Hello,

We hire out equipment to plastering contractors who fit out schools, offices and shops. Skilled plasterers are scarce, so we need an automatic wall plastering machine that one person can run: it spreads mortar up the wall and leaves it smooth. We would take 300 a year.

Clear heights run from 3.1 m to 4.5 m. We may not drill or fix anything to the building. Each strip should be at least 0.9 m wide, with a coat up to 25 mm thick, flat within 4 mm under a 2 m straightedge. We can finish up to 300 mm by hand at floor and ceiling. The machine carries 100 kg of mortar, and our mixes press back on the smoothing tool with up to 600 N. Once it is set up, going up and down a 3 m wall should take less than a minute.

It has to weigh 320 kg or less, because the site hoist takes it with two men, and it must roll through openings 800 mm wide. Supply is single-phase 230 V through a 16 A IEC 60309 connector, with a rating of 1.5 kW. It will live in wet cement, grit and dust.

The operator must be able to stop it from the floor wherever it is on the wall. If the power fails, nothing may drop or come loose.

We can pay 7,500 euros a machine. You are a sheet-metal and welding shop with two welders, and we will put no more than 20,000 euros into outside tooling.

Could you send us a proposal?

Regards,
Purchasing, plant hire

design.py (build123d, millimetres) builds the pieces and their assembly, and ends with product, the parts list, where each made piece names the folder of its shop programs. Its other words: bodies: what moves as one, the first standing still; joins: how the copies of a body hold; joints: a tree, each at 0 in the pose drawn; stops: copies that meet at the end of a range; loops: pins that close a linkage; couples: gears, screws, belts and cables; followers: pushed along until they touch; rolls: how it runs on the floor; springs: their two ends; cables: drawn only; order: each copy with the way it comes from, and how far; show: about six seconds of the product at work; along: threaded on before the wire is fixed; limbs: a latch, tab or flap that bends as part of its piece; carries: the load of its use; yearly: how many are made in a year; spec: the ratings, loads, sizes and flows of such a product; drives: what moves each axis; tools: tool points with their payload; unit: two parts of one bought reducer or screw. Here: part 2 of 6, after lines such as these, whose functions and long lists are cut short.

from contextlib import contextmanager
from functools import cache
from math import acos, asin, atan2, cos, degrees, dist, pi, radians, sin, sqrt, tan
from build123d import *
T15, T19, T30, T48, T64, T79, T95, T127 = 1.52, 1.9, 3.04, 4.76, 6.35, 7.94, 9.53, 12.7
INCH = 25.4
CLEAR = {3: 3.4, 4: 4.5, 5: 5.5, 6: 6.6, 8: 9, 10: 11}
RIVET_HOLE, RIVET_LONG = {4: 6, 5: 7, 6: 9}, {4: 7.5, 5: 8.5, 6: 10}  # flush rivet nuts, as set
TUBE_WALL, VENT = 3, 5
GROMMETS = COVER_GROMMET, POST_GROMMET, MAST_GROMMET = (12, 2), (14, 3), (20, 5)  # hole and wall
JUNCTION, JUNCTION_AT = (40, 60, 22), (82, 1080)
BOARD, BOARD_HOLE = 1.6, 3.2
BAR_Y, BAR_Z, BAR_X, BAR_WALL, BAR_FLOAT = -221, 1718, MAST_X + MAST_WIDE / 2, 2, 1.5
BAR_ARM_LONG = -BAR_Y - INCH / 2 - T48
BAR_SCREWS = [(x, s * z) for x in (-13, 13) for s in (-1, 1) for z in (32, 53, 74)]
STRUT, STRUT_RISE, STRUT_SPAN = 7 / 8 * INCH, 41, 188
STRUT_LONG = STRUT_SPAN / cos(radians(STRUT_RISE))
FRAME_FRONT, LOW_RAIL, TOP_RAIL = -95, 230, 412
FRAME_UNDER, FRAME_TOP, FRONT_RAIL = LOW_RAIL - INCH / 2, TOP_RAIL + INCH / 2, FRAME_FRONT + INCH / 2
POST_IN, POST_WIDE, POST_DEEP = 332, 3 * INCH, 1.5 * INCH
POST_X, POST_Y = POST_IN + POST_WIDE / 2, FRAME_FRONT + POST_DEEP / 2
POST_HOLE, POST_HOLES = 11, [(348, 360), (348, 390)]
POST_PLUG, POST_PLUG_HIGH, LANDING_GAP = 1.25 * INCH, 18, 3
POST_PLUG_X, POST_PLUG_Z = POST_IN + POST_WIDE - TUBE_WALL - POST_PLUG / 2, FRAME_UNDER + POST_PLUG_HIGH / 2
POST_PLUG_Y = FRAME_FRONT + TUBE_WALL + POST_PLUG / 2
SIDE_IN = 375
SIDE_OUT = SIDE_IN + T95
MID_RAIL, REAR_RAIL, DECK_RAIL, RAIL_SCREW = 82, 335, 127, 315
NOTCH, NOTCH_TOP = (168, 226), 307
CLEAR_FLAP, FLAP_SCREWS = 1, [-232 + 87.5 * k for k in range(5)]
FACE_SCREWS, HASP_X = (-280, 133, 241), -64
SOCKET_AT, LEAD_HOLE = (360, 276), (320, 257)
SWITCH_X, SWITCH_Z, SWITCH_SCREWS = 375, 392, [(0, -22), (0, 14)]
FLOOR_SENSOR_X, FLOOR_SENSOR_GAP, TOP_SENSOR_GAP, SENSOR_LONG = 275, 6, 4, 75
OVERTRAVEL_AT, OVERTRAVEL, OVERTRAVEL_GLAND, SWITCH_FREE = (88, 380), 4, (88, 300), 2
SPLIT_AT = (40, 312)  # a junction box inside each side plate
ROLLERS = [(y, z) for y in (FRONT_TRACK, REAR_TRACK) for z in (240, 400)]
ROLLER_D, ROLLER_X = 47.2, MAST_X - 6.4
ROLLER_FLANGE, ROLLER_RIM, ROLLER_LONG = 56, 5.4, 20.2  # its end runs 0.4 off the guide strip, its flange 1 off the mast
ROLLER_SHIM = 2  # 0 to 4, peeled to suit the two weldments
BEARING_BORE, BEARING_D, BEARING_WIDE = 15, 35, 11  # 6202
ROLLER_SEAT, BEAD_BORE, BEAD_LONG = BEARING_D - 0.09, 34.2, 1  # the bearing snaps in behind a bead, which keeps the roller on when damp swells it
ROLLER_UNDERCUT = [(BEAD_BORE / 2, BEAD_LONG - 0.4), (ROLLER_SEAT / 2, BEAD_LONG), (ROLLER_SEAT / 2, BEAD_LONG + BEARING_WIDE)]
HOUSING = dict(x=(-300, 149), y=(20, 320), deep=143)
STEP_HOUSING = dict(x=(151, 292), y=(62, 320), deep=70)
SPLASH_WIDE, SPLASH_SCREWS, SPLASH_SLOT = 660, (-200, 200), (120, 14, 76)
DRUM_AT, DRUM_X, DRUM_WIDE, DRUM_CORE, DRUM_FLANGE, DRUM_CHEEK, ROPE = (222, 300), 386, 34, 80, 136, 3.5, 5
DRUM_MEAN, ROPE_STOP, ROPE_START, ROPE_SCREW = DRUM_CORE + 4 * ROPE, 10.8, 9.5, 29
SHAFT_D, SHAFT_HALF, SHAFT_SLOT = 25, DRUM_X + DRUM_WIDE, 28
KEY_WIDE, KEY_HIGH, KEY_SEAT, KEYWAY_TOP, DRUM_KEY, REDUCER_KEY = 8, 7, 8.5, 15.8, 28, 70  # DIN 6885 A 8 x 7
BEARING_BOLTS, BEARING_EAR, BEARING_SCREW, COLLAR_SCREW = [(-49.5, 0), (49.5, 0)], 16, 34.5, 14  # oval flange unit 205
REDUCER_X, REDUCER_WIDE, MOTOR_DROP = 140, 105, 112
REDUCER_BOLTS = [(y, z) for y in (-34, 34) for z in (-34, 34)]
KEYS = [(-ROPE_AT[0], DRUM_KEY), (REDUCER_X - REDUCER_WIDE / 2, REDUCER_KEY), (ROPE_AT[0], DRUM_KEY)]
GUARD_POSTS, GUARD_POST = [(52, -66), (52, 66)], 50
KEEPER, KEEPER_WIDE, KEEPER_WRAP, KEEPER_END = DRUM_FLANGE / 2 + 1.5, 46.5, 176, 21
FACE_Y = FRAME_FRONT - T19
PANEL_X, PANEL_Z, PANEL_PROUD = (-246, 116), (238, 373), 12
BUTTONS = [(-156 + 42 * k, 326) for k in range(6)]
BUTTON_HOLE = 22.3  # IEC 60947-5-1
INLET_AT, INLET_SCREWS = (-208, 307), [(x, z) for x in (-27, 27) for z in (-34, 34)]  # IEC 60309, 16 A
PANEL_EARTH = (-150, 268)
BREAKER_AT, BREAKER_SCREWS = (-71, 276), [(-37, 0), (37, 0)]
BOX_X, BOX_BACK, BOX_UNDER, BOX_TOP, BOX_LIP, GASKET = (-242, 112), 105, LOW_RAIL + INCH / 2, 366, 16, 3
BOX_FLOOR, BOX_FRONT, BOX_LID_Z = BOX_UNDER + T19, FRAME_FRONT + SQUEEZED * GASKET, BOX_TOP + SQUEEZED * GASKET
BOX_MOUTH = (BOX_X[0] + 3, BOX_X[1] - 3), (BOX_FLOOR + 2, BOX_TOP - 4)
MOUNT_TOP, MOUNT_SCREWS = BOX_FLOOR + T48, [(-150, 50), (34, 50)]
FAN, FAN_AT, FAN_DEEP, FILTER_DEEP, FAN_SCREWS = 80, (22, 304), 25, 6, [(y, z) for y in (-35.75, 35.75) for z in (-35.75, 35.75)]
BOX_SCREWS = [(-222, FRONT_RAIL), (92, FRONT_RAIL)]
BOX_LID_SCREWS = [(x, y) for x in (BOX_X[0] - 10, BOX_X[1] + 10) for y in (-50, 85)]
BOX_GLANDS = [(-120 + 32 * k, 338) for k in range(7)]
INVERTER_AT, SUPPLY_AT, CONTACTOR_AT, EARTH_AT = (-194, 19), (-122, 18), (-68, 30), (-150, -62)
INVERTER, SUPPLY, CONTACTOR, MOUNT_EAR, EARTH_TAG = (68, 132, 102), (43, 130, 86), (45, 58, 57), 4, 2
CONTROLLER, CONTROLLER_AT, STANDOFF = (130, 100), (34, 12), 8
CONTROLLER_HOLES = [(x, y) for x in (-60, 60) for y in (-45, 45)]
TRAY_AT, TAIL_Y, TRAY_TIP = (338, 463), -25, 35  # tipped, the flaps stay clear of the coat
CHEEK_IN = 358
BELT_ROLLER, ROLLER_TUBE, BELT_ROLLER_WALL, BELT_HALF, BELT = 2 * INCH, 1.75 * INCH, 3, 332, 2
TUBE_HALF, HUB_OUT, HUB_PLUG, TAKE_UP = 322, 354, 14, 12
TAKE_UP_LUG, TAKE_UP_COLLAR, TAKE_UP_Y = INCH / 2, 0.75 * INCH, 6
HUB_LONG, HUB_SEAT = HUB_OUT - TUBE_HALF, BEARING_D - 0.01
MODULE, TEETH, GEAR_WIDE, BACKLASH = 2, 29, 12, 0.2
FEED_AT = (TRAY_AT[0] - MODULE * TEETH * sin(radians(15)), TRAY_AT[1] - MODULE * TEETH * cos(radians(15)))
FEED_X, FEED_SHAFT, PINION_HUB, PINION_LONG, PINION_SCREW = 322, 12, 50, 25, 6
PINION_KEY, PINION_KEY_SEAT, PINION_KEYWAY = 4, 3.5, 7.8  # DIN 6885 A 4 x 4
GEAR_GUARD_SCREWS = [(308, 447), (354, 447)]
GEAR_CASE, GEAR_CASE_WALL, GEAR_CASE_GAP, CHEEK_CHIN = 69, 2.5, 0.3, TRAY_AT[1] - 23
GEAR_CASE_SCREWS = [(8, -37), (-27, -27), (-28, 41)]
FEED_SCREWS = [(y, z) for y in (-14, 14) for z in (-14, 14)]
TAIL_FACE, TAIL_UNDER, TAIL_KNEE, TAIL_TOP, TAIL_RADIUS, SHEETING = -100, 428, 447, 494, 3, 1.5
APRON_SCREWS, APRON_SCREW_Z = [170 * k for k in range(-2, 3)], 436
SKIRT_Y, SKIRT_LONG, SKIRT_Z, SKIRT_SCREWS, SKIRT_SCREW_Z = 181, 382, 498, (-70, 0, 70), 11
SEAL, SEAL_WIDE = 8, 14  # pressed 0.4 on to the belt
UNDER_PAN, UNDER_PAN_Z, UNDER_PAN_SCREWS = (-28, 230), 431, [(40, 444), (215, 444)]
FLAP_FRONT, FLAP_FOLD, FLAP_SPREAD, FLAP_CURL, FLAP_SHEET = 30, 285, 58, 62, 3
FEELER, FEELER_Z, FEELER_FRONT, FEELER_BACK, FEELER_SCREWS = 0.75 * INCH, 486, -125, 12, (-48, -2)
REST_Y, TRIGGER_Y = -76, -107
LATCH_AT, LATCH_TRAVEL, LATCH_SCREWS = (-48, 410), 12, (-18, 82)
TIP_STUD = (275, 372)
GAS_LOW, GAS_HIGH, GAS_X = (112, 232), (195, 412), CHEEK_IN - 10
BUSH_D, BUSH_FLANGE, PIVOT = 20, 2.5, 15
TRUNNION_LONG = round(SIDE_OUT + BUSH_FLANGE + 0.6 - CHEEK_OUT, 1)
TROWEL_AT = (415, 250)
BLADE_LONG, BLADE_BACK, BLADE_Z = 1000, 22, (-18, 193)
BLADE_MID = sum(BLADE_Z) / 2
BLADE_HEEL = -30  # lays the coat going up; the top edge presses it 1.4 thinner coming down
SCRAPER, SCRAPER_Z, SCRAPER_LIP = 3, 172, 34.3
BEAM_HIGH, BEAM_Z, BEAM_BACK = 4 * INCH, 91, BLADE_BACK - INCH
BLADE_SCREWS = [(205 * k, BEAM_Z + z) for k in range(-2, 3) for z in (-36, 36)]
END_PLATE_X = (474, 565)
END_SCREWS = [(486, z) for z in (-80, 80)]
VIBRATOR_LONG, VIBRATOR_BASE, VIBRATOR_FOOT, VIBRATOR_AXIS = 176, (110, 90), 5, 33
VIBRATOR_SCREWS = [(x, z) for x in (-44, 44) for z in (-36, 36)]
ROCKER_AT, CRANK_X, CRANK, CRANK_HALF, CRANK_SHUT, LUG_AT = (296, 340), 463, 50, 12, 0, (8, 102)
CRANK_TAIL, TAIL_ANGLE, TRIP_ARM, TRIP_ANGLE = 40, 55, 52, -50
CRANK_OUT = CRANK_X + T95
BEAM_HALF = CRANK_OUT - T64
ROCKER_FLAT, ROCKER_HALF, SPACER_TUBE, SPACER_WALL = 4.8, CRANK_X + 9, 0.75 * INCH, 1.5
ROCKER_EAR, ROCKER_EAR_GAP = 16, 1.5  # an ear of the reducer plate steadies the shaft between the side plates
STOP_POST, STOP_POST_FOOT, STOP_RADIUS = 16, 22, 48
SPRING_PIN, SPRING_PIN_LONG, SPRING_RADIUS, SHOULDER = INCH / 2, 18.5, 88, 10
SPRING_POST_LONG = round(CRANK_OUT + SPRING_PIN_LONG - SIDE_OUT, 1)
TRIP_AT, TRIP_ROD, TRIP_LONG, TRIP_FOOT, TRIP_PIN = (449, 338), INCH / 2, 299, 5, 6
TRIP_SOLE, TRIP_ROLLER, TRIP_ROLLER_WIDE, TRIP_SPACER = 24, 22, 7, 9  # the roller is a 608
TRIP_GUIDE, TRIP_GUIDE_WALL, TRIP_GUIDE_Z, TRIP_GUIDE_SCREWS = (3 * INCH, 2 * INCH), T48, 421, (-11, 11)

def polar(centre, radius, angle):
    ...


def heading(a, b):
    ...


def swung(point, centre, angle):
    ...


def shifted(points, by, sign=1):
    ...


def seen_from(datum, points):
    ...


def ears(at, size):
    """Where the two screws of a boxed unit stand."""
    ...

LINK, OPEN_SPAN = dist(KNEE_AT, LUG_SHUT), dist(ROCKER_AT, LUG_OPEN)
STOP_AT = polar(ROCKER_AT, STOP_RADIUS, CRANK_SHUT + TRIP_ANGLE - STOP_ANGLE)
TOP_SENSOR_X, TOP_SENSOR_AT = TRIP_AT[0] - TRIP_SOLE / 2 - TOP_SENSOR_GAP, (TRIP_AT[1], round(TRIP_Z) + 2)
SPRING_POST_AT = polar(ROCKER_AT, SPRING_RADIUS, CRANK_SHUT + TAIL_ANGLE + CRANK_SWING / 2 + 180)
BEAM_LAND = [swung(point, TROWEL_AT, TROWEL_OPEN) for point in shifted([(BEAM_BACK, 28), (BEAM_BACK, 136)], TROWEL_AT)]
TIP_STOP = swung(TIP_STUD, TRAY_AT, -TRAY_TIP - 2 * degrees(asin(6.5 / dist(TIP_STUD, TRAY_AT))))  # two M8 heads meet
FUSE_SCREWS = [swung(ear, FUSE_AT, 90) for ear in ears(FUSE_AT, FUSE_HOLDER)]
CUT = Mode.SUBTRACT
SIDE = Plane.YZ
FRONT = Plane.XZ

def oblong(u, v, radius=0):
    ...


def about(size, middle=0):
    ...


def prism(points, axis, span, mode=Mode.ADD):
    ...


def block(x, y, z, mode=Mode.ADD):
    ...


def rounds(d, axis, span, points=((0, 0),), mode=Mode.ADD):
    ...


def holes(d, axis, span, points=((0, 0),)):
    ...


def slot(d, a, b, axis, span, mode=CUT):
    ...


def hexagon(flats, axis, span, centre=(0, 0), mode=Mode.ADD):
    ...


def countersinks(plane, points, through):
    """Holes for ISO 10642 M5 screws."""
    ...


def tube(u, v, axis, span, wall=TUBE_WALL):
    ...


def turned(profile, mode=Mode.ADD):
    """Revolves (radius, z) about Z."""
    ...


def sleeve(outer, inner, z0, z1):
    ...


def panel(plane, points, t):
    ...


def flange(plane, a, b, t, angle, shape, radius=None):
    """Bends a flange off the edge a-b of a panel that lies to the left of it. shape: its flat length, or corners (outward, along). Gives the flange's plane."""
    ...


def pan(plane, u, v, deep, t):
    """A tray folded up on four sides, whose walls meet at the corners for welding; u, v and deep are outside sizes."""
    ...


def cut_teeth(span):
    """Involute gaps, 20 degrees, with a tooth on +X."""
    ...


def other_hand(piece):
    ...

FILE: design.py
@cache
def make_crossbar_arm():
    with BuildPart() as part:
        tube(INCH, INCH, "y", (-BAR_ARM_LONG, 0), BAR_WALL)
        holes(VENT, "z", (-INCH, 0), [(0, -40)])
    return part.part


@cache
def make_crossbar_strut():
    with BuildPart() as part:
        tube(STRUT, STRUT, "z", (-20, STRUT_LONG + 20), BAR_WALL)
        split(bisect_by=Plane((0, 0, 0), z_dir=(0, -sin(radians(STRUT_RISE)), cos(radians(STRUT_RISE)))), keep=Keep.TOP)
        split(bisect_by=Plane((0, 0, STRUT_LONG), z_dir=(0, cos(radians(STRUT_RISE)), sin(radians(STRUT_RISE)))), keep=Keep.BOTTOM)
    return part.part


@cache
def make_crossbar_plate():
    with BuildPart() as part:
        prism(oblong(about(46), about(166), 3), "y", (-T48, 0))
        for x, z in BAR_SCREWS:
            slot(CLEAR[5], (x - BAR_FLOAT, z), (x + BAR_FLOAT, z), "y", (-T48, 0))
    return part.part


@cache
def make_crossbar_gusset():
    with BuildPart() as part:
        prism([(0, 6), (6, 0), (45, 0), (45, 5), (5, 70), (0, 70)], "z", about(T30))
    return part.part


# ---------------------------------------------------------------- Carriage frame and winch

@cache
def make_side_plate():
    with BuildPart() as part:
        back, span = FRAME_FRONT + POST_DEEP, about(T95)
        nose = [(385, FRAME_UNDER, 10), (TROWEL_AT[0] + 17, 233, 10), (TROWEL_AT[0] + 17, 267, 12), (*BEAM_LAND[0], 8), (*BEAM_LAND[1], 5), (352, 388, 10)]
        ear = [(352, 440, 5), (TRAY_AT[0] + 19, 452, 8), (TRAY_AT[0] + 19, TRAY_AT[1] + 21, 14), (TIP_STOP[0] + 10, TRAY_AT[1] + 21, 10), (200, FRAME_TOP, 10)]
        prism(seen_from(DRUM_AT, [(back, FRAME_UNDER), *nose, *ear, (back, FRAME_TOP)]), "x", span)
        slot(SHAFT_SLOT, (0, 0), (0, -100), "x", span)
        holes(BUSH_D, "x", span, seen_from(DRUM_AT, [TRAY_AT, ROCKER_AT, TROWEL_AT]))
        holes(10, "x", span, seen_from(DRUM_AT, ROLLERS) + BEARING_BOLTS)
        holes(6, "x", span, GUARD_POSTS)
        holes(8, "x", span, seen_from(DRUM_AT, [TIP_STOP]))
        holes(12, "x", span, seen_from(DRUM_AT, [TOP_SENSOR_AT]))
        holes(16, "x", span, seen_from(DRUM_AT, [OVERTRAVEL_GLAND]))
        holes(4, "x", span, seen_from(DRUM_AT, ears(SPLIT_AT, JUNCTION) + shifted(SWITCH_SCREWS, OVERTRAVEL_AT)))
        holes(CLEAR[10], "x", span, seen_from(DRUM_AT, [STOP_AT]))
        holes(CLEAR[6], "x", span, seen_from(DRUM_AT, [LATCH_AT, SPRING_POST_AT, *[(TRIP_AT[1], TRIP_GUIDE_Z + z) for z in TRIP_GUIDE_SCREWS]]))
    return part.part


@cache
def make_right_corner_post():
    with BuildPart() as part:
        datum, front = (POST_X, FRAME_UNDER), (-POST_DEEP, 0)
        tube(POST_WIDE, POST_DEEP, "z", (0, FRAME_TOP - FRAME_UNDER))
        holes(16, "y", front, seen_from(datum, [SOCKET_AT]))
        holes(POST_HOLE, "y", front, seen_from(datum, POST_HOLES))
        holes(CLEAR[5], "y", front, seen_from(datum, [(POST_PLUG_X, POST_PLUG_Z)]))
        holes(CLEAR[5], "x", (0, POST_WIDE), seen_from((POST_Y, FRAME_UNDER), [(POST_PLUG_Y, POST_PLUG_Z)]))
        holes(POST_GROMMET[0], "y", (0, POST_DEEP), seen_from(datum, [SOCKET_AT]))
        holes(RIVET_HOLE[4], "y", front, seen_from(datum, shifted(SWITCH_SCREWS, (SWITCH_X, SWITCH_Z))))
    return part.part


@cache
def make_left_corner_post():
    return other_hand(make_right_corner_post())


@cache
def make_post_cap():  # carries the tray's rest screw
    with BuildPart() as part:
        prism(oblong(about(POST_WIDE - 2 * TUBE_WALL - 0.4), about(POST_DEEP - 2 * TUBE_WALL - 0.4), 2), "z", (-T48, 0))
    return part.part


@cache
def make_post_plug():  # carries the landing bolt, which meets the base when the buffers have given way
    with BuildPart() as part:
        block(about(POST_PLUG), about(POST_PLUG), about(POST_PLUG_HIGH))
        holes(8, "z", about(POST_PLUG_HIGH))
        for axis, side in (("x", 1), ("x", -1), ("y", -1)):
            holes(5, axis, (side * (POST_PLUG / 2 - 9), side * POST_PLUG / 2))
    return part.part


@cache
def make_top_rail():
    with BuildPart() as part:
        tube(INCH, INCH, "x", about(2 * POST_IN))
        holes(RIVET_HOLE[5], "y", (-INCH, 0), [(x, 0) for x in FLAP_SCREWS])
        holes(RIVET_HOLE[5], "y", (0, INCH), [(x, 0) for x in LATCH_SCREWS])
        holes(RIVET_HOLE[5], "z", (0, INCH), [(-RAIL_SCREW, 0), (RAIL_SCREW, 0)])
    return part.part


@cache
def make_long_sill():
    with BuildPart() as part:
        tube(INCH, INCH, "x", (-POST_IN, NOTCH[0]))
        holes(RIVET_HOLE[5], "y", (-INCH, 0), [(x, 0) for x in (*FACE_SCREWS[:2], HASP_X)])
        holes(RIVET_HOLE[5], "z", (0, INCH), [(x, 0) for x, _ in BOX_SCREWS])
        holes(RIVET_HOLE[6], "z", (-INCH, 0), [(-RAIL_SCREW, 0)])
    return part.part


@cache
def make_short_sill():
    with BuildPart() as part:
        tube(INCH, INCH, "x", (NOTCH[1] - FLOOR_SENSOR_X, POST_IN - FLOOR_SENSOR_X))
        holes(RIVET_HOLE[5], "y", (-INCH, 0), [(FACE_SCREWS[2] - FLOOR_SENSOR_X, 0)])
        holes(RIVET_HOLE[6], "z", (-INCH, 0), [(RAIL_SCREW - FLOOR_SENSOR_X, 0)])
        holes(12, "z", about(INCH))
    return part.part


@cache
def make_well_wall():  # each side of the pedal's notch
    with BuildPart() as part:
        prism([(FRONT_RAIL + INCH / 2, -INCH / 2), (MID_RAIL - INCH / 2, -INCH / 2), (MID_RAIL - INCH / 2, NOTCH_TOP - LOW_RAIL, 10), (FRONT_RAIL + INCH / 2, NOTCH_TOP - LOW_RAIL)], "x", about(T48))
    return part.part


@cache
def make_cross_rail():
    with BuildPart() as part:
        tube(INCH, INCH, "x", about(2 * SIDE_IN))
        holes(RIVET_HOLE[6], "z", (-INCH, 0), [(-RAIL_SCREW, 0), (RAIL_SCREW, 0)])
        holes(RIVET_HOLE[5], "z", (0, INCH), [(x, 0) for x in SPLASH_SCREWS])
    return part.part


@cache
def make_reducer_plate():  # welded in with a mandrel through the three seats of the rocker shaft's bushes
    with BuildPart() as part:
        front, back = MID_RAIL + INCH / 2, REAR_RAIL - INCH / 2
        (under, top), tip = about(2 * ROCKER_EAR, ROCKER_AT[1]), ROCKER_AT[0] + ROCKER_EAR
        ear = [(283, under, 4), (tip, under, 12), (tip, top, 12)]
        prism(seen_from(DRUM_AT, [(front, FRAME_UNDER), (back, FRAME_UNDER), (back, BOX_UNDER), *ear, (172, top, 12), (120, BOX_UNDER, 10), (front, BOX_UNDER)]), "x", (0, T64))
        slot(50, (0, 0), (0, -100), "x", (0, T64))
        holes(CLEAR[8], "x", (0, T64), REDUCER_BOLTS)
        holes(BUSH_D, "x", (0, T64), seen_from(DRUM_AT, [ROCKER_AT]))
    return part.part


@cache
def make_gas_spring_lug():
    with BuildPart() as part:
        root = MID_RAIL + INCH / 2 - GAS_LOW[0]
        prism([(root, -11), (11, -11, 6), (11, 11, 6), (-8, 11), (root, 7)], "x", about(T95))
        holes(6, "x", about(T95))
    return part.part


def flanged_bush(long):
    r, seat, rim = PIVOT / 2, BUSH_D / 2 + 0.025, 13
    turned([(r, -long), (seat - 0.5, -long), (seat, 1 - long), (seat, 0), (rim, 0), (rim, BUSH_FLANGE), (r + 0.5, BUSH_FLANGE), (r, BUSH_FLANGE - 0.5)])


@cache
def make_bush():
    with BuildPart() as part:
        flanged_bush(9.4)
    return part.part


@cache
def make_middle_bush():
    with BuildPart() as part:
        flanged_bush(6.2)
    return part.part


@cache
def make_trunnion():
    with BuildPart() as part:
        r = PIVOT / 2 - 0.05
        turned([(4.2, 0), (r - 0.5, 0), (r, 0.5), (r, TRUNNION_LONG), (11, TRUNNION_LONG), (11, TRUNNION_LONG + 2.5), (10.5, TRUNNION_LONG + 3), (4.2, TRUNNION_LONG + 3)])
    return part.part


@cache
def make_guide_roller():
    with BuildPart() as part:
        r = ROLLER_D / 2
        turned([(BEARING_D / 2, 0), (ROLLER_FLANGE / 2, 0), (ROLLER_FLANGE / 2, ROLLER_RIM - 1), (ROLLER_FLANGE / 2 - 1, ROLLER_RIM), (r, ROLLER_RIM),
                (r, ROLLER_LONG - 1.5), (r - 3, ROLLER_LONG), (14.5, ROLLER_LONG), (14.5, BEAD_LONG + BEARING_WIDE), *reversed(ROLLER_UNDERCUT), (BEAD_BORE / 2, BEAD_LONG / 2)])
    return part.part


@cache
def make_roller_stud():
    with BuildPart() as part:
        seat, long = BEARING_BORE / 2, ROLLER_X + BEAD_LONG - SIDE_OUT - ROLLER_SHIM
        turned([(5.25, 0), (13.5, 0), (14, 0.5), (14, 8), (10, 12), (10, long), (seat, long), (seat, long + 10), (seat - 0.5, long + 10.5), (5.25, long + 10.5)])
    return part.part


@cache
def make_drum_shaft():
    with BuildPart() as part:
        rounds(SHAFT_D - 0.02, "x", about(2 * SHAFT_HALF))
        for x, long in KEYS:
            slot(KEY_WIDE, (x - (long - KEY_WIDE) / 2, 0), (x + (long - KEY_WIDE) / 2, 0), "z", (KEY_SEAT, SHAFT_D))
    return part.part


@cache
def make_drum():
    with BuildPart() as part:
        bore, core, rim, far = SHAFT_D / 2, DRUM_CORE / 2, DRUM_FLANGE / 2, DRUM_WIDE - DRUM_CHEEK
        turned([(bore + 0.5, 0), (rim, 0), (rim, DRUM_CHEEK), (core, DRUM_CHEEK), (core, far), (rim, far), (rim, DRUM_WIDE), (bore + 0.5, DRUM_WIDE), (bore, DRUM_WIDE - 0.5), (bore, 0.5)])
        block((0, KEYWAY_TOP), about(KEY_WIDE), (0, DRUM_WIDE), CUT)
        holes(8, "x", (0, core), [(0, DRUM_WIDE / 2)])
        holes(11, "y", (core - 20, core), [(0, ROPE_START)])  # takes the rope's swaged stop, beside a cheek
        holes(6, "z", (ROPE_START, DRUM_WIDE), [(0, ROPE_SCREW)])
    return part.part


@cache
def make_drum_guard():
    with BuildPart() as part:
        rim = KEEPER + T19 + 0.5
        slot(2 * rim, (-KEEPER_END, 0), (0, 0), "x", about(T19), Mode.ADD)
        block(about(T19), (-2 * rim, -19), about(2 * rim), CUT)
        for post in GUARD_POSTS:
            slot(22, (0, 0), post, "x", about(T19), Mode.ADD)
        holes(CLEAR[6], "x", about(T19), GUARD_POSTS)
    return part.part


@cache
def make_rope_keeper():  # stands 1.5 off the drum's flanges, so that no slack turn gets over them
    with BuildPart() as part:
        start = Plane((0, *polar((0, 0), KEEPER + T19, KEEPER_WRAP / 2)), (1, 0, 0), (0, *polar((0, 0), -1, KEEPER_WRAP / 2)))
        end = panel(start, oblong(about(KEEPER_WIDE), (0, KEEPER_END)), T19)
        flange(end, (-KEEPER_WIDE / 2, 0), (KEEPER_WIDE / 2, 0), T19, KEEPER_WRAP, KEEPER_END, KEEPER)
    return part.part


# ---------------------------------------------------------------- Carriage covers and electrical box

@cache
def make_front_cover():
    with BuildPart() as part:
        edge = [(360, FRAME_UNDER - T19), (360, 238), (381, 238, 2), (381, 292, 2), (359, 292), (359, 345), (333, 345), (333, 421, 2)]
        notch = [(NOTCH[0], edge[0][1]), (NOTCH[0], NOTCH_TOP, 2), (NOTCH[1], NOTCH_TOP, 2), (NOTCH[1], edge[0][1])]
        datum, span = (0, LOW_RAIL), (-T19, 0)
        prism(seen_from(datum, [*edge, *[(-p[0], *p[1:]) for p in reversed(edge)], *notch]), "y", span)
        prism(seen_from(datum, oblong(*BOX_MOUTH, 4)), "y", span, CUT)
        holes(CLEAR[5], "y", span, [(x, TOP_RAIL - LOW_RAIL) for x in FLAP_SCREWS] + [(x, 0) for x in (*FACE_SCREWS, HASP_X)])
        for d, (x, z) in ((17, SOCKET_AT), (COVER_GROMMET[0], LEAD_HOLE)):
            holes(d, "y", span, seen_from(datum, [(x, z), (-x, z)]))
    return part.part


@cache
def make_control_panel():  # welded to the cover all round, and its four corners welded shut
    with BuildPart() as part:
        datum, span = (0, LOW_RAIL), (0, T19)
        pan(Plane((0, 0, -LOW_RAIL), (0, 0, 1), (0, 1, 0)), PANEL_Z, PANEL_X, PANEL_PROUD, T19)
        holes(BUTTON_HOLE, "y", span, seen_from(datum, BUTTONS))
        holes(36, "y", span, seen_from(datum, [INLET_AT]))
        prism(seen_from(datum, oblong(about(57, BREAKER_AT[0]), about(46, BREAKER_AT[1]), 1)), "y", span, CUT)
        holes(CLEAR[4], "y", span, seen_from(datum, [PANEL_EARTH]))
        holes(RIVET_HOLE[4], "y", span, seen_from(datum, shifted(INLET_SCREWS, INLET_AT) + shifted(BREAKER_SCREWS, BREAKER_AT)))
    return part.part


@cache
def make_hasp():
    with BuildPart() as part:
        prism(oblong(about(38), (-16, 7), 2), "y", (-T19, 0))
        holes(CLEAR[5], "y", (-T19, 0))
    return part.part


@cache
def make_clear_flap():
    with BuildPart() as part:
        left, right, t = FLAP_SCREWS[0] - 22, FLAP_SCREWS[-1] + 22, CLEAR_FLAP
        head = panel(FRONT, oblong((left, right), (-8, 5.5)), t)
        slope = flange(head, (left, -8), (right, -8), t, 42, 58, 10)
        flange(slope, (58, 0), (58, right - left), t, -20, oblong((0, 104), (0, right - left)), 20)
        holes(CLEAR[5], "y", (-t, 0), [(x, 0) for x in FLAP_SCREWS])
    return part.part


@cache
def make_floor_pan():
    with BuildPart() as part:
        x, back, span = SIDE_OUT, REAR_RAIL + INCH / 2, (0, T19)
        prism([(-x, FRAME_FRONT + 0.5), (NOTCH[0], FRAME_FRONT + 0.5), (NOTCH[0], 50, 4), (NOTCH[1], 50, 4), (NOTCH[1], FRAME_FRONT + 0.5), (x, FRAME_FRONT + 0.5), (x, back, 4), (-x, back, 4)], "z", span)
        prism(oblong(*[(low + 4, high - 4) for low, high in (HOUSING["x"], HOUSING["y"])], 4), "z", span, CUT)
        holes(CLEAR[6], "z", span, [(side * RAIL_SCREW, y) for side in (1, -1) for y in (FRONT_RAIL, MID_RAIL, REAR_RAIL)])
        holes(14, "z", span, [(FLOOR_SENSOR_X, FRONT_RAIL)])
        holes(22, "z", span, [(side * POST_PLUG_X, POST_PLUG_Y) for side in (1, -1)])
        for k in range(4):  # fresh air for the fan; it leaves by the pedal's notch
            slot(7, (-352 + 14 * k, -45), (-352 + 14 * k, 55), "z", span)
    return part.part


@cache
def make_motor_housing():
    with BuildPart() as part:
        pan(Plane.XY, HOUSING["x"], HOUSING["y"], HOUSING["deep"], T19)
        for k in range(12):  # cooling slots
            slot(7, (-265 + 28 * k, 150), (-265 + 28 * k, 250), "z", (0, T19))
    return part.part


@cache
def make_step_housing():
    with BuildPart() as part:
        pan(Plane.XY, (0, STEP_HOUSING["x"][1] - STEP_HOUSING["x"][0]), STEP_HOUSING["y"], STEP_HOUSING["deep"], T19)
    return part.part


@cache
def make_deck():
    with BuildPart() as part:
        front, wide, post = FACE_Y - 0.3 + T15, POST_IN + POST_WIDE, FRAME_FRONT + POST_DEEP
        edge = [(356, front), (356, FRAME_FRONT + 3), (wide, FRAME_FRONT + 3, 3), (wide, post, 3), (SIDE_OUT, post), (SIDE_OUT, 142), (326, 142, 4), (326, 236)]
        top = panel(Plane.XY, [*edge, *[(-p[0], *p[1:]) for p in reversed(edge)]], T15)
        flange(top, (-356, front), (356, front), T15, -90, 5)
        flange(top, (326, 236), (-326, 236), T15, -90, 20)
        prism(oblong(about(10), (LATCH_AT[0] - 21, LATCH_AT[0] + 18), 2), "z", (0, T15), CUT)
        for d, y in ((5, FRONT_RAIL), (6, DECK_RAIL)):
            holes(CLEAR[d], "z", (0, T15), [(-RAIL_SCREW, y), (RAIL_SCREW, y)])
    return part.part


@cache
def make_splash_plate():  # closes the winch bay toward the trowel
    with BuildPart() as part:
        half, (long, wide, z) = SPLASH_WIDE / 2, SPLASH_SLOT
        foot = panel(Plane.XY, oblong(about(SPLASH_WIDE), (-7, 12)), T15)
        slope = flange(foot, (-half, -7), (half, -7), T15, 68, 52)
        flange(slope, (52, 0), (52, SPLASH_WIDE), T15, 22, 60)
        slot(wide, (-long / 2, z), (long / 2, z), "y", (-40, 0))
        ear = (REDUCER_X - ROCKER_EAR_GAP, REDUCER_X + T64 + BUSH_FLANGE + ROCKER_EAR_GAP)
        prism(oblong(ear, (ROCKER_AT[1] - ROCKER_EAR - ROCKER_EAR_GAP - BOX_UNDER, FRAME_TOP - BOX_UNDER), 2), "y", (-40, 0), CUT)
        holes(CLEAR[5], "z", (0, T15), [(x, 0) for x in SPLASH_SCREWS])
    return part.part


@cache
def make_electrical_box():  # a bead of sealant closes its two folded corners
    with BuildPart() as part:
        x0, x1, front, back = BOX_X[0] + 2 * T19, BOX_X[1] - 2 * T19, BOX_FRONT, BOX_BACK - 2 * T19
        floor = panel(Plane.XY, [(x0, front), (x1, front), (x1, back - 0.5), (x1 - 0.5, back - 0.5), (x1 - 0.5, back), (x0 + 0.5, back), (x0 + 0.5, back - 0.5), (x0, back - 0.5)], T19)
        high = BOX_TOP - BOX_UNDER - 4 * T19
        for a, b in (((x1, front), (x1, back - 0.5)), ((x1 - 0.5, back), (x0 + 0.5, back)), ((x0, back - 0.5), (x0, front))):
            wall = flange(floor, a, b, T19, 90, high)
            flange(wall, (high, 0), (high, dist(a, b)), T19, -90, BOX_LIP - T19)
        holes(CLEAR[5], "z", (0, T19), BOX_SCREWS)
        holes(CLEAR[4], "z", (0, T19), MOUNT_SCREWS)
        holes(FAN - 4, "x", BOX_X, seen_from((0, BOX_UNDER), [FAN_AT]))
        holes(RIVET_HOLE[4], "x", BOX_X, seen_from((0, BOX_UNDER), shifted(FAN_SCREWS, FAN_AT)))
        holes(RIVET_HOLE[4], "z", (high, BOX_TOP), BOX_LID_SCREWS)
        holes(16.3, "y", (back, BOX_BACK), seen_from((0, BOX_UNDER), BOX_GLANDS))
    return part.part


@cache
def make_mounting_plate():
    with BuildPart() as part:
        prism(oblong((BOX_X[0] + 5, BOX_X[1] - 5), (FRAME_FRONT + 4, BOX_BACK - 4), 3), "z", (0, T48))
        holes(CLEAR[5], "z", (0, T48), BOX_SCREWS)
        holes(4, "z", (0, T48), ears(INVERTER_AT, INVERTER) + ears(SUPPLY_AT, SUPPLY) + ears(CONTACTOR_AT, CONTACTOR) + FUSE_SCREWS + [EARTH_AT] + MOUNT_SCREWS)
        holes(3, "z", (0, T48), shifted(CONTROLLER_HOLES, CONTROLLER_AT))
    return part.part


def box_cover(t, front):
    prism(oblong((BOX_X[0] - BOX_LIP, BOX_X[1] + BOX_LIP), (front, BOX_BACK + BOX_LIP), 3), "z", (0, t))
    holes(CLEAR[4], "z", (0, t), BOX_LID_SCREWS)


@cache
def make_box_gasket():
    with BuildPart() as part:
        box_cover(GASKET, FRAME_FRONT + GASKET)
        block((BOX_X[0] - 2, BOX_X[1] + 2), (FRAME_FRONT, BOX_BACK + 2), (0, GASKET), CUT)
    return part.part


@cache
def make_panel_gasket():
    with BuildPart() as part:
        datum = (0, LOW_RAIL)
        prism(seen_from(datum, oblong((BOX_X[0] - BOX_LIP, BOX_X[1] + BOX_LIP), (BOX_UNDER, BOX_TOP + 10))), "y", (0, GASKET))
        prism(seen_from(datum, oblong(*BOX_MOUTH, 4)), "y", (0, GASKET), CUT)
    return part.part


@cache
def make_box_lid():
    with BuildPart() as part:
        box_cover(T19, BOX_FRONT)
    return part.part


@cache
def make_controller_board():
    with BuildPart() as part:
        block(about(CONTROLLER[0]), about(CONTROLLER[1]), (0, BOARD))
        holes(BOARD_HOLE, "z", (0, BOARD), CONTROLLER_HOLES)
    return part.part


# ---------------------------------------------------------------- Tray

@cache
def make_tray_cheek():
    with BuildPart() as part:
        y, z = TRAY_AT
        slot(GEAR_CASE, (0, 0), *seen_from(TRAY_AT, [FEED_AT]), "x", about(T48), Mode.ADD)  # the nose closes the gear case
        block(about(T48), about(200), (-200, CHEEK_CHIN - z), CUT)
        belly = [(155, TAIL_UNDER + 2, 5), (172, 400, 8), (248, 400, 10), (264, 360, 8), (286, 360, 8), (286, CHEEK_CHIN, 4)]
        top = [(y, CHEEK_CHIN), (y, z + 28), (278, z + 28, 4), (268, 515, 4), (FLAP_FRONT, 515, 4), (15, 499, 4), (-56, 499, 6), (TAIL_FACE, TAIL_KNEE + 5, 4)]
        prism(seen_from(TRAY_AT, [(TAIL_FACE, TAIL_UNDER + 2, 2), *belly, *top]), "x", about(T48))
        slot(8.5, (TAIL_Y - y - TAKE_UP / 2, 0), (TAIL_Y - y + TAKE_UP / 2, 0), "x", about(T48))
        holes(8.2, "x", about(T48))
        holes(8, "x", about(T48), seen_from(TRAY_AT, [TIP_STUD]))
        holes(6, "x", about(T48), seen_from(TRAY_AT, [GAS_HIGH]))
        holes(5, "x", about(T48), seen_from(TRAY_AT, [(at, FEELER_Z) for at in FEELER_SCREWS]))
        holes(4, "x", about(T48), seen_from(TRAY_AT, [(SKIRT_Y + at, SKIRT_Z + SKIRT_SCREW_Z) for at in SKIRT_SCREWS] + GEAR_GUARD_SCREWS))
        holes(CLEAR[4], "x", about(T48), seen_from(TRAY_AT, UNDER_PAN_SCREWS + shifted(GEAR_CASE_SCREWS[2:], FEED_AT)))
    return part.part


@cache
def make_tray_bed():
    with BuildPart() as part:
        half = (TRAY_AT[0] - TAIL_Y) / 2 - 50
        bed = panel(Plane.XY.offset(-T30), oblong(about(2 * CHEEK_IN), about(2 * half)), T30)
        flange(bed, (-CHEEK_IN, -half), (CHEEK_IN, -half), T30, -90, 26, 4)
        flange(bed, (CHEEK_IN, half), (-CHEEK_IN, half), T30, -90, 26, 4)
    return part.part


@cache
def make_under_pan():  # covers the belt's lower run
    with BuildPart() as part:
        half, (front, back) = CHEEK_IN - 2 * T15, UNDER_PAN
        floor = panel(Plane.XY, oblong(about(2 * half), UNDER_PAN), T15)
        flange(floor, (half, front), (half, back), T15, 90, 17)
        flange(floor, (-half, back), (-half, front), T15, 90, 17)
        holes(RIVET_HOLE[4], "x", about(2 * CHEEK_IN), seen_from((0, UNDER_PAN_Z), UNDER_PAN_SCREWS))
    return part.part


def tail_fold(face, t, radius, reach):
    """An upright lip, a slope of 45 degrees and a flat over the tail roller; face is the lip's inside, from TAIL_FACE."""
    setback = (TAIL_RADIUS + T19) * tan(radians(22.5))
    high, slope = TAIL_KNEE - TAIL_UNDER - setback, (TAIL_TOP - TAIL_KNEE) * sqrt(2) - 2 * setback
    lip = panel(FRONT.offset(-face), oblong(about(2 * CHEEK_IN), (0, high)), t)
    ramp = flange(lip, (CHEEK_IN, high), (-CHEEK_IN, high), t, -45, slope, radius)
    flange(ramp, (slope, 0), (slope, 2 * CHEEK_IN), t, -45, reach, radius)


@cache
def make_tail_beam():
    with BuildPart() as part:
        tail_fold(T19, T19, TAIL_RADIUS, 20)
        holes(RIVET_HOLE[4], "y", (0, T19), [(x, APRON_SCREW_Z - TAIL_UNDER) for x in APRON_SCREWS])
    return part.part


@cache
def make_apron():
    with BuildPart() as part:
        tail_fold(0, SHEETING, TAIL_RADIUS + T19, 35)
        holes(CLEAR[4], "y", (-SHEETING, 0), [(x, APRON_SCREW_Z - TAIL_UNDER) for x in APRON_SCREWS])
    return part.part


@cache
def make_clamp_strip():
    with BuildPart() as part:
        prism(oblong(about(2 * CHEEK_IN), about(16), 2), "y", (-T30, 0))
        holes(CLEAR[4], "y", (-T30, 0), [(x, 0) for x in APRON_SCREWS])
    return part.part

@cache
def make_striker():
    with BuildPart() as part:
        slope = lambda y: (y, TAIL_KNEE + y - TAIL_FACE - T19 * sqrt(2))
        prism(seen_from(LATCH_AT, [(-62, 399, 6), (-34, 399, 6), (-34, 429, 3), (-62, 442, 6), slope(-62), slope(-86), (-76, 432, 3), (-62, 428, 3)]), "x", about(T48))
        slot(12, (-2.5, 0.5), (2.5, 0.5), "x", about(T48))
    return part.part


@cache
def make_feed_motor_bracket():
    with BuildPart() as part:
        web = panel(SIDE, [(-32, -23), (23, -23, 8), (23, 23, 8), (-32, 23)], T64)
        flange(web, (-32, 23), (-32, -23), T64, 90, CHEEK_IN - FEED_X - 2 * T64)
        holes(26.2, "x", (0, T64))
        holes(CLEAR[5], "x", (0, T64), FEED_SCREWS)
    return part.part


@cache
def make_gear_case():  # packed with grease; both hubs leave it through narrow gaps, and the motor's screws go in through the pinion's
    with BuildPart() as part:
        head, floor = seen_from(FEED_AT, [TRAY_AT])[0], HUB_OUT - GEAR_WIDE - 1 - CHEEK_IN
        span = (floor - GEAR_CASE_WALL, T48)
        slot(GEAR_CASE, (0, 0), head, "x", span, Mode.ADD)
        rounds(9, "x", span, GEAR_CASE_SCREWS)
        slot(GEAR_CASE - 2 * GEAR_CASE_WALL, (0, 0), head, "x", (floor, T48))
        block((0, T48), about(200), (CHEEK_CHIN - GEAR_CASE_GAP - FEED_AT[1], 200), CUT)
        holes(BELT_ROLLER + 2 * GEAR_CASE_GAP, "x", span, [head])
        holes(PINION_HUB + 2 * GEAR_CASE_GAP, "x", span)
        holes(2.3, "x", span, GEAR_CASE_SCREWS)
    return part.part


@cache
def make_gear_guard():  # the gear case's lid
    with BuildPart() as part:
        top = GEAR_GUARD_SCREWS[0][1] + 7 - FEED_AT[1]
        prism([(-35, -34, 8), (-10, -42, 12), (16, -42, 10), (34, -14, 20), (41, 22, 10), (41, top, 4), (-35, top, 4)], "x", (0, T15))
        holes(CLEAR[4], "x", (0, T15), seen_from(FEED_AT, GEAR_GUARD_SCREWS))
        holes(CLEAR[3], "x", (0, T15), GEAR_CASE_SCREWS)
    return part.part


@cache
def make_roller_tube():
    with BuildPart() as part:
        rounds(ROLLER_TUBE, "x", about(2 * TUBE_HALF))
        holes(ROLLER_TUBE - 2 * BELT_ROLLER_WALL, "x", about(2 * TUBE_HALF))
        holes(6, "y", (0, ROLLER_TUBE), [(TUBE_HALF - HUB_PLUG / 2, 0)])
    return part.part


def hub(head):
    """A plug for the roller's tube, with a seat for a 6202 in its outer end."""
    plug, seat, end = ROLLER_TUBE / 2 - BELT_ROLLER_WALL - 0.1, HUB_SEAT / 2, HUB_LONG
    turned([(12, -HUB_PLUG), (plug - 1, -HUB_PLUG), (plug, 1 - HUB_PLUG), (plug, 0), (BELT_ROLLER / 2, 0), *head,
            (seat + 0.5, end), (seat, end - 0.5), (seat, end - BEARING_WIDE), (12, end - BEARING_WIDE)])


@cache
def make_roller_hub():
    with BuildPart() as part:
        end = HUB_LONG
        hub([(BELT_ROLLER / 2, end - 1), (BELT_ROLLER / 2 - 1, end)])
    return part.part


@cache
def make_gear_hub():
    with BuildPart() as part:
        end, tip = HUB_LONG, MODULE * (TEETH + 2) / 2
        hub([(BELT_ROLLER / 2, end - GEAR_WIDE), (tip, end - GEAR_WIDE), (tip, end)])
        cut_teeth((end - GEAR_WIDE, end))
        holes(5.98, "x", (0, ROLLER_TUBE), [(0, -HUB_PLUG / 2)])
    return part.part


@cache
def make_feed_pinion():
    with BuildPart() as part:
        bore, boss, tip = FEED_SHAFT / 2, PINION_HUB / 2, MODULE * (TEETH + 2) / 2
        turned([(bore + 0.5, 0), (13, 0), (13, 2.6), (boss, 2.6), (boss, PINION_LONG - GEAR_WIDE), (tip, PINION_LONG - GEAR_WIDE), (tip, PINION_LONG), (bore, PINION_LONG), (bore, 0.5)])
        cut_teeth((PINION_LONG - GEAR_WIDE, PINION_LONG))
        block((0, PINION_KEYWAY), about(PINION_KEY), (0, PINION_LONG), CUT)
        holes(5, "x", (0, boss), [(0, PINION_SCREW)])
    return part.part


@cache
def make_roller_axle():
    with BuildPart() as part:
        rounds(BEARING_BORE - 0.02, "x", about(2 * CHEEK_IN))
        holes(8, "x", (CHEEK_IN - 22, CHEEK_IN))
        holes(8, "x", (22 - CHEEK_IN, -CHEEK_IN))
    return part.part


@cache
def make_distance_tube():  # between a roller's inner rings
    with BuildPart() as part:
        sleeve(SPACER_TUBE, SPACER_TUBE - 2 * SPACER_WALL, *about(2 * (HUB_OUT - BEARING_WIDE)))
    return part.part


@cache
def make_take_up_lug():
    with BuildPart() as part:
        block(about(TAKE_UP_LUG), about(TAKE_UP_LUG), about(20))
        holes(6, "y", about(TAKE_UP_LUG))
    return part.part


@cache
def make_take_up_collar():  # under the tail axle's bolt; the take-up screw pushes it
    with BuildPart() as part:
        sleeve(TAKE_UP_COLLAR, 8.4, 0, TAKE_UP_LUG)
    return part.part


@cache
def make_axle_spacer():
    with BuildPart() as part:
        sleeve(20, 15.5, 0, CHEEK_IN - HUB_OUT)
    return part.part


def side_flap(side, curl):
    """A mortar flap of heat-set, polyurethane-coated belting, which folds over under the ceiling. It runs along the tray and spreads to the trowel's end;
    side is 1 on the right. Its free corner hangs inward by curl."""
    long, top, t = FLAP_FOLD - FLAP_FRONT, 122, FLAP_SHEET
    low, high = (0, 22), (long - 14, 128 if curl else 160)
    corner = [(178, 208, 8), (0, 196, 3)]
    wall = panel(SIDE.offset(-t / 2), [(0, 0), (long, 0), (long, top), high, *([] if curl else corner), low], t)
    flange(wall, (long, 0), (long, top), t, side * FLAP_SPREAD, [(0, 0), (135, 0, 30), (175, -32, 20), (230, -32, 3), (205, 30, 80), (130, 108, 80), (40, 146, 40), (0, top)], 16)
    if curl:
        crease = heading(high, low)
        tip = [(-v, u, p[2]) for p in corner for u, v in seen_from(high, [swung(p[:2], high, -crease)])]
        flange(wall, high, low, t, -side * curl, [(0, 0), *shifted(tip, (-radians(curl) * 20, 0)), (0, dist(high, low))], 20)
    holes(CLEAR[4], "x", about(t), [(SKIRT_Y + at - FLAP_FRONT, SKIRT_SCREW_Z) for at in SKIRT_SCREWS])


@cache
def make_right_flap():
    with BuildPart() as part:
        side_flap(1, FLAP_CURL)
    return part.part


@cache
def make_left_flap():
    with BuildPart() as part:
        side_flap(-1, 0)
    return part.part


@cache
def make_skirt():  # clamps a flap, and carries the seal over the belt's edge
    with BuildPart() as part:
        leg = panel(SIDE.offset(-T15), oblong(about(SKIRT_LONG), (2 * T15, 19)), T15)
        flange(leg, (-SKIRT_LONG / 2, 2 * T15), (SKIRT_LONG / 2, 2 * T15), T15, -90, 37)
        holes(CLEAR[4], "x", (-T15, 0), [(at, SKIRT_SCREW_Z) for at in SKIRT_SCREWS])
    return part.part


@cache
def make_skirt_seal():
    with BuildPart() as part:
        prism(oblong(about(SEAL_WIDE), (SKIRT_Y - SKIRT_LONG / 2, TRAY_AT[0] + 4), 2), "z", (0, SEAL))
    return part.part


@cache
def make_feeler_arm():
    with BuildPart() as part:
        block(about(FEELER), (FEELER_FRONT, FEELER_BACK), about(FEELER))
        holes(CLEAR[5], "x", about(FEELER), [(y, 0) for y in FEELER_SCREWS])
        holes(8, "z", about(FEELER), [(0, REST_Y)])
        holes(6, "z", about(FEELER), [(0, TRIGGER_Y)])
        holes(8, "y", (FEELER_FRONT, FEELER_FRONT + 11.5))
    return part.part


# ---------------------------------------------------------------- Trowel

@cache
def make_trowel_blade():
    with BuildPart() as part:
        half = [(BLADE_LONG / 2 - 30, BLADE_HEEL, 3), (BLADE_LONG / 2, BLADE_Z[0], 3), (BLADE_LONG / 2, BLADE_Z[1], 3)]
        prism([*half, *[(-x, z, r) for x, z, r in reversed(half)]], "y", (0, T48))
        ends = [(side * x, BLADE_MID + z) for side in (1, -1) for x, z in END_SCREWS]
        countersinks(Plane((0, T48, 0), (-1, 0, 0), (0, 1, 0)), BLADE_SCREWS + ends, T48)
        holes(4, "y", (0, T48), [(x, SCRAPER_Z) for x in APRON_SCREWS])
    return part.part


@cache
def make_scraper():  # wipes the belt while the trowel leans back
    with BuildPart() as part:
        half = [(CHEEK_IN, -8), (CHEEK_IN, 8), (BELT_HALF, 8), (BELT_HALF, SCRAPER_LIP)]
        prism([*half, *[(-x, z) for x, z in reversed(half)]], "y", (-SCRAPER, 0))
        holes(CLEAR[4], "y", (-SCRAPER, 0), [(x, 0) for x in APRON_SCREWS])
    return part.part


@cache
def make_trowel_beam():
    with BuildPart() as part:
        tube(INCH, BEAM_HIGH, "x", about(2 * BEAM_HALF))
        holes(RIVET_HOLE[5], "y", (0, INCH), seen_from((0, BEAM_Z), BLADE_SCREWS))
    return part.part


@cache
def make_vibrator_seat():
    with BuildPart() as part:
        prism(oblong(about(VIBRATOR_BASE[0]), about(VIBRATOR_BASE[1]), 6), "y", (-T79, 0))
        holes(6, "y", (-T79, 0), VIBRATOR_SCREWS)
    return part.part


@cache
def make_trowel_arm():
    with BuildPart() as part:
        under = BEAM_Z - BEAM_HIGH / 2
        prism([(-16, -15, 12), (17, -15, 8), (17, under), (BEAM_BACK, under), (BEAM_BACK, 80), (-16, 68, 5)], "x", about(T95))
        holes(8, "x", about(T95))
    return part.part


@cache
def make_trowel_lug():  # closes the beam's end
    with BuildPart() as part:
        prism(seen_from(LUG_AT, oblong((BEAM_BACK + 1, BLADE_BACK - 2), about(BEAM_HIGH - 2, BEAM_Z), 3)), "x", about(T64))
        holes(6, "x", about(T64))
    return part.part


@cache
def make_end_plate():
    with BuildPart() as part:
        wide, z = END_PLATE_X[1] - END_PLATE_X[0] - T30 - 4, about(BLADE_Z[1] - BLADE_Z[0])
        plate = panel(FRONT, oblong((0, wide), z), T30)
        flange(plate, (wide, z[0]), (wide, z[1]), T30, 90, 12, 4)
        holes(CLEAR[5], "y", (-T30, 0), seen_from((END_PLATE_X[0], 0), END_SCREWS))
    return part.part


@cache
def make_end_plate_rib():
    with BuildPart() as part:
        prism([(0, 0), (0, -14, 3), (80, -8, 3), (80, 0)], "z", about(T48))
    return part.part


@cache
def make_rocker_shaft():
    with BuildPart() as part:
        rounds(PIVOT - 0.1, "x", about(2 * ROCKER_HALF))
        for side in (1, -1):
            prism(oblong(about(PIVOT), (ROCKER_FLAT, PIVOT)), "x", (side * CRANK_X, side * ROCKER_HALF), CUT)
            holes(6, "x", (side * (ROCKER_HALF - 16), side * ROCKER_HALF))
    return part.part


@cache
def make_rocker_spacer():
    with BuildPart() as part:
        sleeve(SPACER_TUBE, SPACER_TUBE - 2 * SPACER_WALL, 0, round(CRANK_X - SIDE_OUT - BUSH_FLANGE - 0.7, 1))
    return part.part


@cache
def make_crank():  # three arms: for the link, the trip roller and the spring
    with BuildPart() as part:
        knee, trip, tail, span = (CRANK, 0), polar((0, 0), TRIP_ARM, TRIP_ANGLE), polar((0, 0), CRANK_TAIL, TAIL_ANGLE), about(T95)
        for end in (knee, trip, tail):
            slot(2 * CRANK_HALF, (0, 0), end, "x", span, Mode.ADD)
        rounds(32, "x", span)
        holes(PIVOT + 0.2, "x", span)
        block(span, about(13), (ROCKER_FLAT + 0.1, 9))
        holes(6, "x", span, [knee])
        holes(8, "x", span, [trip])
        holes(CLEAR[6], "x", span, [tail])
    return part.part


@cache
def make_trip_spacer():
    with BuildPart() as part:
        turned([(4.1, 0), (6, 0), (6, 1), (9, 4), (9, TRIP_SPACER), (4.1, TRIP_SPACER)])
    return part.part


@cache
def make_toggle_link():
    with BuildPart() as part:
        slot(20, (0, 0), (LINK, 0), "x", about(T95), Mode.ADD)
        holes(8, "x", about(T95), [(0, 0), (LINK, 0)])
    return part.part


@cache
def make_stop_post():
    with BuildPart() as part:
        foot, tip, step, end = STOP_POST_FOOT / 2, STOP_POST / 2, round(CRANK_X - TRIP_SPACER - TRIP_ROLLER_WIDE - 4 - SIDE_OUT), round(CRANK_OUT + 1 - SIDE_OUT)
        turned([(0, 0), (foot, 0), (foot, step - 2), (tip, step + 2), (tip, end - 0.5), (tip - 0.5, end), (0, end)])
        holes(10, "z", (0, 24))
    return part.part


@cache
def make_spring_post():
    with BuildPart() as part:
        rounds(SPRING_PIN, "z", (0, SPRING_POST_LONG))
        holes(6, "z", (0, 17))
        holes(6, "z", (SPRING_POST_LONG - 17, SPRING_POST_LONG))
    return part.part


@cache
def make_spring_pin():
    with BuildPart() as part:
        sleeve(SPRING_PIN, 6, 0, SPRING_PIN_LONG)
    return part.part


@cache
def make_trip_guide():
    with BuildPart() as part:
        tube(*TRIP_GUIDE, "y", about(30), TRIP_GUIDE_WALL)
        holes(13, "z", about(TRIP_GUIDE[1]), [(TRIP_AT[0] - SIDE_OUT - TRIP_GUIDE[0] / 2, 0)])
        holes(6, "x", (-TRIP_GUIDE[0], 0), [(0, z) for z in TRIP_GUIDE_SCREWS])
    return part.part


@cache
def make_trip_rod():
    with BuildPart() as part:
        rounds(TRIP_ROD, "z", (0, TRIP_LONG))
        holes(2.98, "x", about(TRIP_ROD), [(0, TRIP_PIN), (0, TRIP_LONG - TRIP_PIN)])
    return part.part


@cache
def make_trip_foot():
    with BuildPart() as part:
        r = TRIP_SOLE / 2
        turned([(0, 0), (r - 0.5, 0), (r, 0.5), (r, 16), (r - 1, 17), (TRIP_ROD / 2 + 0.05, 17), (TRIP_ROD / 2 + 0.05, TRIP_FOOT), (0, TRIP_FOOT)])
        holes(3, "x", about(TRIP_SOLE), [(0, TRIP_FOOT + TRIP_PIN)])
    return part.part


@cache
def make_trip_cap():
    with BuildPart() as part:
        turned([(0, 0), (7, 0), (8.5, 1.5), (8.5, 18), (TRIP_ROD / 2 + 0.05, 18), (TRIP_ROD / 2 + 0.05, TRIP_FOOT), (0, TRIP_FOOT)])
        holes(3, "x", about(20), [(0, TRIP_FOOT + TRIP_PIN)])
    return part.part


# ---------------------------------------------------------------- Standard parts

KEY_SIZE = {3: 2.5, 4: 3, 5: 4, 6: 5, 8: 6, 10: 8}
FLATS = {5: 8, 6: 10, 8: 13, 10: 16}


@cache
def make_cap_screw(d, long):
    with BuildPart() as part:
        head = {3: 5.5, 4: 7, 5: 8.5, 6: 10, 8: 13, 10: 16}[d] / 2
        turned([(0, -long), (d / 2, -long), (d / 2, 0), (head, 0), (head, 0.9 * d), (head - 0.1 * d, d), (0, d)])
        hexagon(KEY_SIZE[d], "z", (0.45 * d, d), mode=CUT)
    return part.part


@cache
def make_button_screw(d, long):
    with BuildPart() as part:
        head, high = {3: 5.7, 4: 7.6, 5: 9.5, 6: 10.5, 8: 14, 10: 17.5}[d] / 2, 0.55 * d
        turned([(0, -long), (d / 2, -long), (d / 2, 0), (head, 0), (head, 0.15 * high), (0.88 * head, 0.45 * high), (0.42 * head, high), (0, high)])
        hexagon(0.6 * d, "z", (0.4 * high, high), mode=CUT)
    return part.part


@cache
def make_countersunk_screw(d, long):
    with BuildPart() as part:
        turned([(0, -long), (d / 2, -long), (d / 2, -0.62 * d), (1.12 * d, 0), (0, 0)])
        hexagon(0.6 * d, "z", (-0.44 * d, 0), mode=CUT)
    return part.part


@cache
def make_hex_bolt(d, long):
    with BuildPart() as part:
        rounds(d, "z", (-long, 0))
        hexagon(FLATS[d], "z", (0, {5: 3.5, 6: 4, 8: 5.3, 10: 6.4}[d]))
    return part.part


@cache
def make_set_screw(d, long):
    with BuildPart() as part:
        rounds(d, "z", (-long, 0))
        hexagon(d / 2, "z", (-0.39 * long, 0), mode=CUT)
    return part.part


@cache
def make_threaded_rod(d, long):
    with BuildPart() as part:
        rounds(d, "z", (-long, 0))
    return part.part


@cache
def make_tapping_screw(d, long):
    with BuildPart() as part:
        turned([(0, -long), (0.3, -long), (d / 2, 0.8 * d - long), (d / 2, 0), (2.75, 0), (2.75, 1.4), (1.8, 2.4), (0, 2.4)])
    return part.part


@cache
def make_shoulder_screw(d, long):
    with BuildPart() as part:
        turned([(0, -11), (3, -11), (3, 0), (d / 2 - 0.02, 0), (d / 2 - 0.02, long), (6.5, long), (6.5, long + 5.5), (0, long + 5.5)])
        hexagon(4, "z", (long + 2, long + 5.5), mode=CUT)
    return part.part


@cache
def make_dowel(d, long):
    with BuildPart() as part:
        turned([(0, 0), (0.4 * d, 0), (d / 2, 0.1 * d), (d / 2, long - 0.1 * d), (0.4 * d, long), (0, long)])
    return part.part


def plain_nut(d, flats, high):
    hexagon(flats, "z", (0, high))
    holes(d, "z", (0, high))


@cache
def make_nut():
    with BuildPart() as part:
        plain_nut(8, 13, 6.8)
    return part.part


@cache
def make_small_nut():
    with BuildPart() as part:
        plain_nut(4, 7, 3.2)
    return part.part


@cache
def make_large_nut():
    with BuildPart() as part:
        plain_nut(10, 16, 8.4)
    return part.part


@cache
def make_thin_nut():
    with BuildPart() as part:
        plain_nut(6, 10, 3)
    return part.part


@cache
def make_sensor_nut():
    with BuildPart() as part:
        plain_nut(12, 17, 4)
    return part.part


@cache
def make_small_lock_nut():
    with BuildPart() as part:
        plain_nut(5, 8, 4.7)
        sleeve(7, 5, 4.7, 6.2)
    return part.part


@cache
def make_rivet_nut(d, long):
    with BuildPart() as part:
        sleeve(RIVET_HOLE[d], d, -long, 0)
    return part.part


@cache
def make_reset_handle():
    with BuildPart() as part:
        turned([(3, 0), (7, 0), (9, 10), (9, 40, 4), (0, 40), (0, 14), (3, 14)])
    return part.part


@cache
def make_lock_nut():
    with BuildPart() as part:
        hexagon(13, "z", (0, 6.8))
        rounds(11.5, "z", (6.8, 9.2))
        holes(8, "z", (0, 9.2))
    return part.part


@cache
def make_wide_washer():
    with BuildPart() as part:
        sleeve(18, 6.4, 0, 1.6)
    return part.part


@cache
def make_large_washer():
    with BuildPart() as part:
        sleeve(20, 10.5, 0, 2)
    return part.part


@cache
def make_roller_shim():
    with BuildPart() as part:
        sleeve(28, 10.5, 0, ROLLER_SHIM)
    return part.part


@cache
def make_trip_roller_inner_ring():
    with BuildPart() as part:
        sleeve(12.5, 8, 0, TRIP_ROLLER_WIDE)
    return part.part


@cache
def make_trip_roller_outer_ring():
    with BuildPart() as part:
        sleeve(TRIP_ROLLER, 12.6, 0, TRIP_ROLLER_WIDE)
    return part.part


@cache
def make_bearing_inner_ring():
    with BuildPart() as part:
        sleeve(21.4, BEARING_BORE, 0, BEARING_WIDE)
    return part.part


@cache
def make_bearing_outer_ring():
    with BuildPart() as part:
        sleeve(BEARING_D, 21.5, 0, BEARING_WIDE)
    return part.part


def key(long):
    slot(KEY_WIDE, ((KEY_WIDE - long) / 2, 0), ((long - KEY_WIDE) / 2, 0), "z", (0, KEY_HIGH), Mode.ADD)


@cache
def make_pinion_key():
    with BuildPart() as part:
        slot(PINION_KEY, (0, 10), (0, 26), "x", (0, PINION_KEY), Mode.ADD)
    return part.part


@cache
def make_drum_key():
    with BuildPart() as part:
        key(DRUM_KEY)
    return part.part


@cache
def make_reducer_key():
    with BuildPart() as part:
        key(REDUCER_KEY)
    return part.part


def gland(d, flats, high):
    turned([(0.31 * d, -8), (d / 2, -8), (d / 2, 0), (0.4 * flats, 3.5), (0.4 * flats, 5.5), (0.55 * flats, 5.5), (0.55 * flats, high - 6), (0.4 * flats, high), (0.31 * d, high)])
    hexagon(flats, "z", (0, 3.5))
    holes(0.62 * d, "z", (0, 3.5))


@cache
def make_grommet(d, wall):
    with BuildPart() as part:
        r, lip = d / 2, d / 2 + 1
        turned([(r - 3.5, -wall - 1.5), (r - 1, -wall - 1.5), (lip, -wall - 0.4), (lip, -wall), (r, -wall), (r, 0), (lip + 1, 0), (lip + 1, 2, 1.5), (r - 3.5, 2)])
    return part.part


@cache
def make_large_gland():
    with BuildPart() as part:
        gland(16, 19, 25)
    return part.part


@cache
def make_small_gland():
    with BuildPart() as part:
        gland(12, 15, 22)
    return part.part


@cache
def make_large_gland_nut():
    with BuildPart() as part:
        plain_nut(16, 20, 4)
    return part.part


@cache
def make_small_gland_nut():
    with BuildPart() as part:
        plain_nut(12, 15, 4)
    return part.part


def pillar(d, flats, long, stud):
    hexagon(flats, "z", (0, long))
    rounds(d, "z", (-stud, 0))
    holes(d, "z", (long - 2 * d, long))


@cache
def make_guard_pillar():
    with BuildPart() as part:
        pillar(6, 10, GUARD_POST, 7.5)
    return part.part


@cache
def make_board_pillar():
    with BuildPart() as part:
        pillar(3, 5.5, STANDOFF, 4)
    return part.part
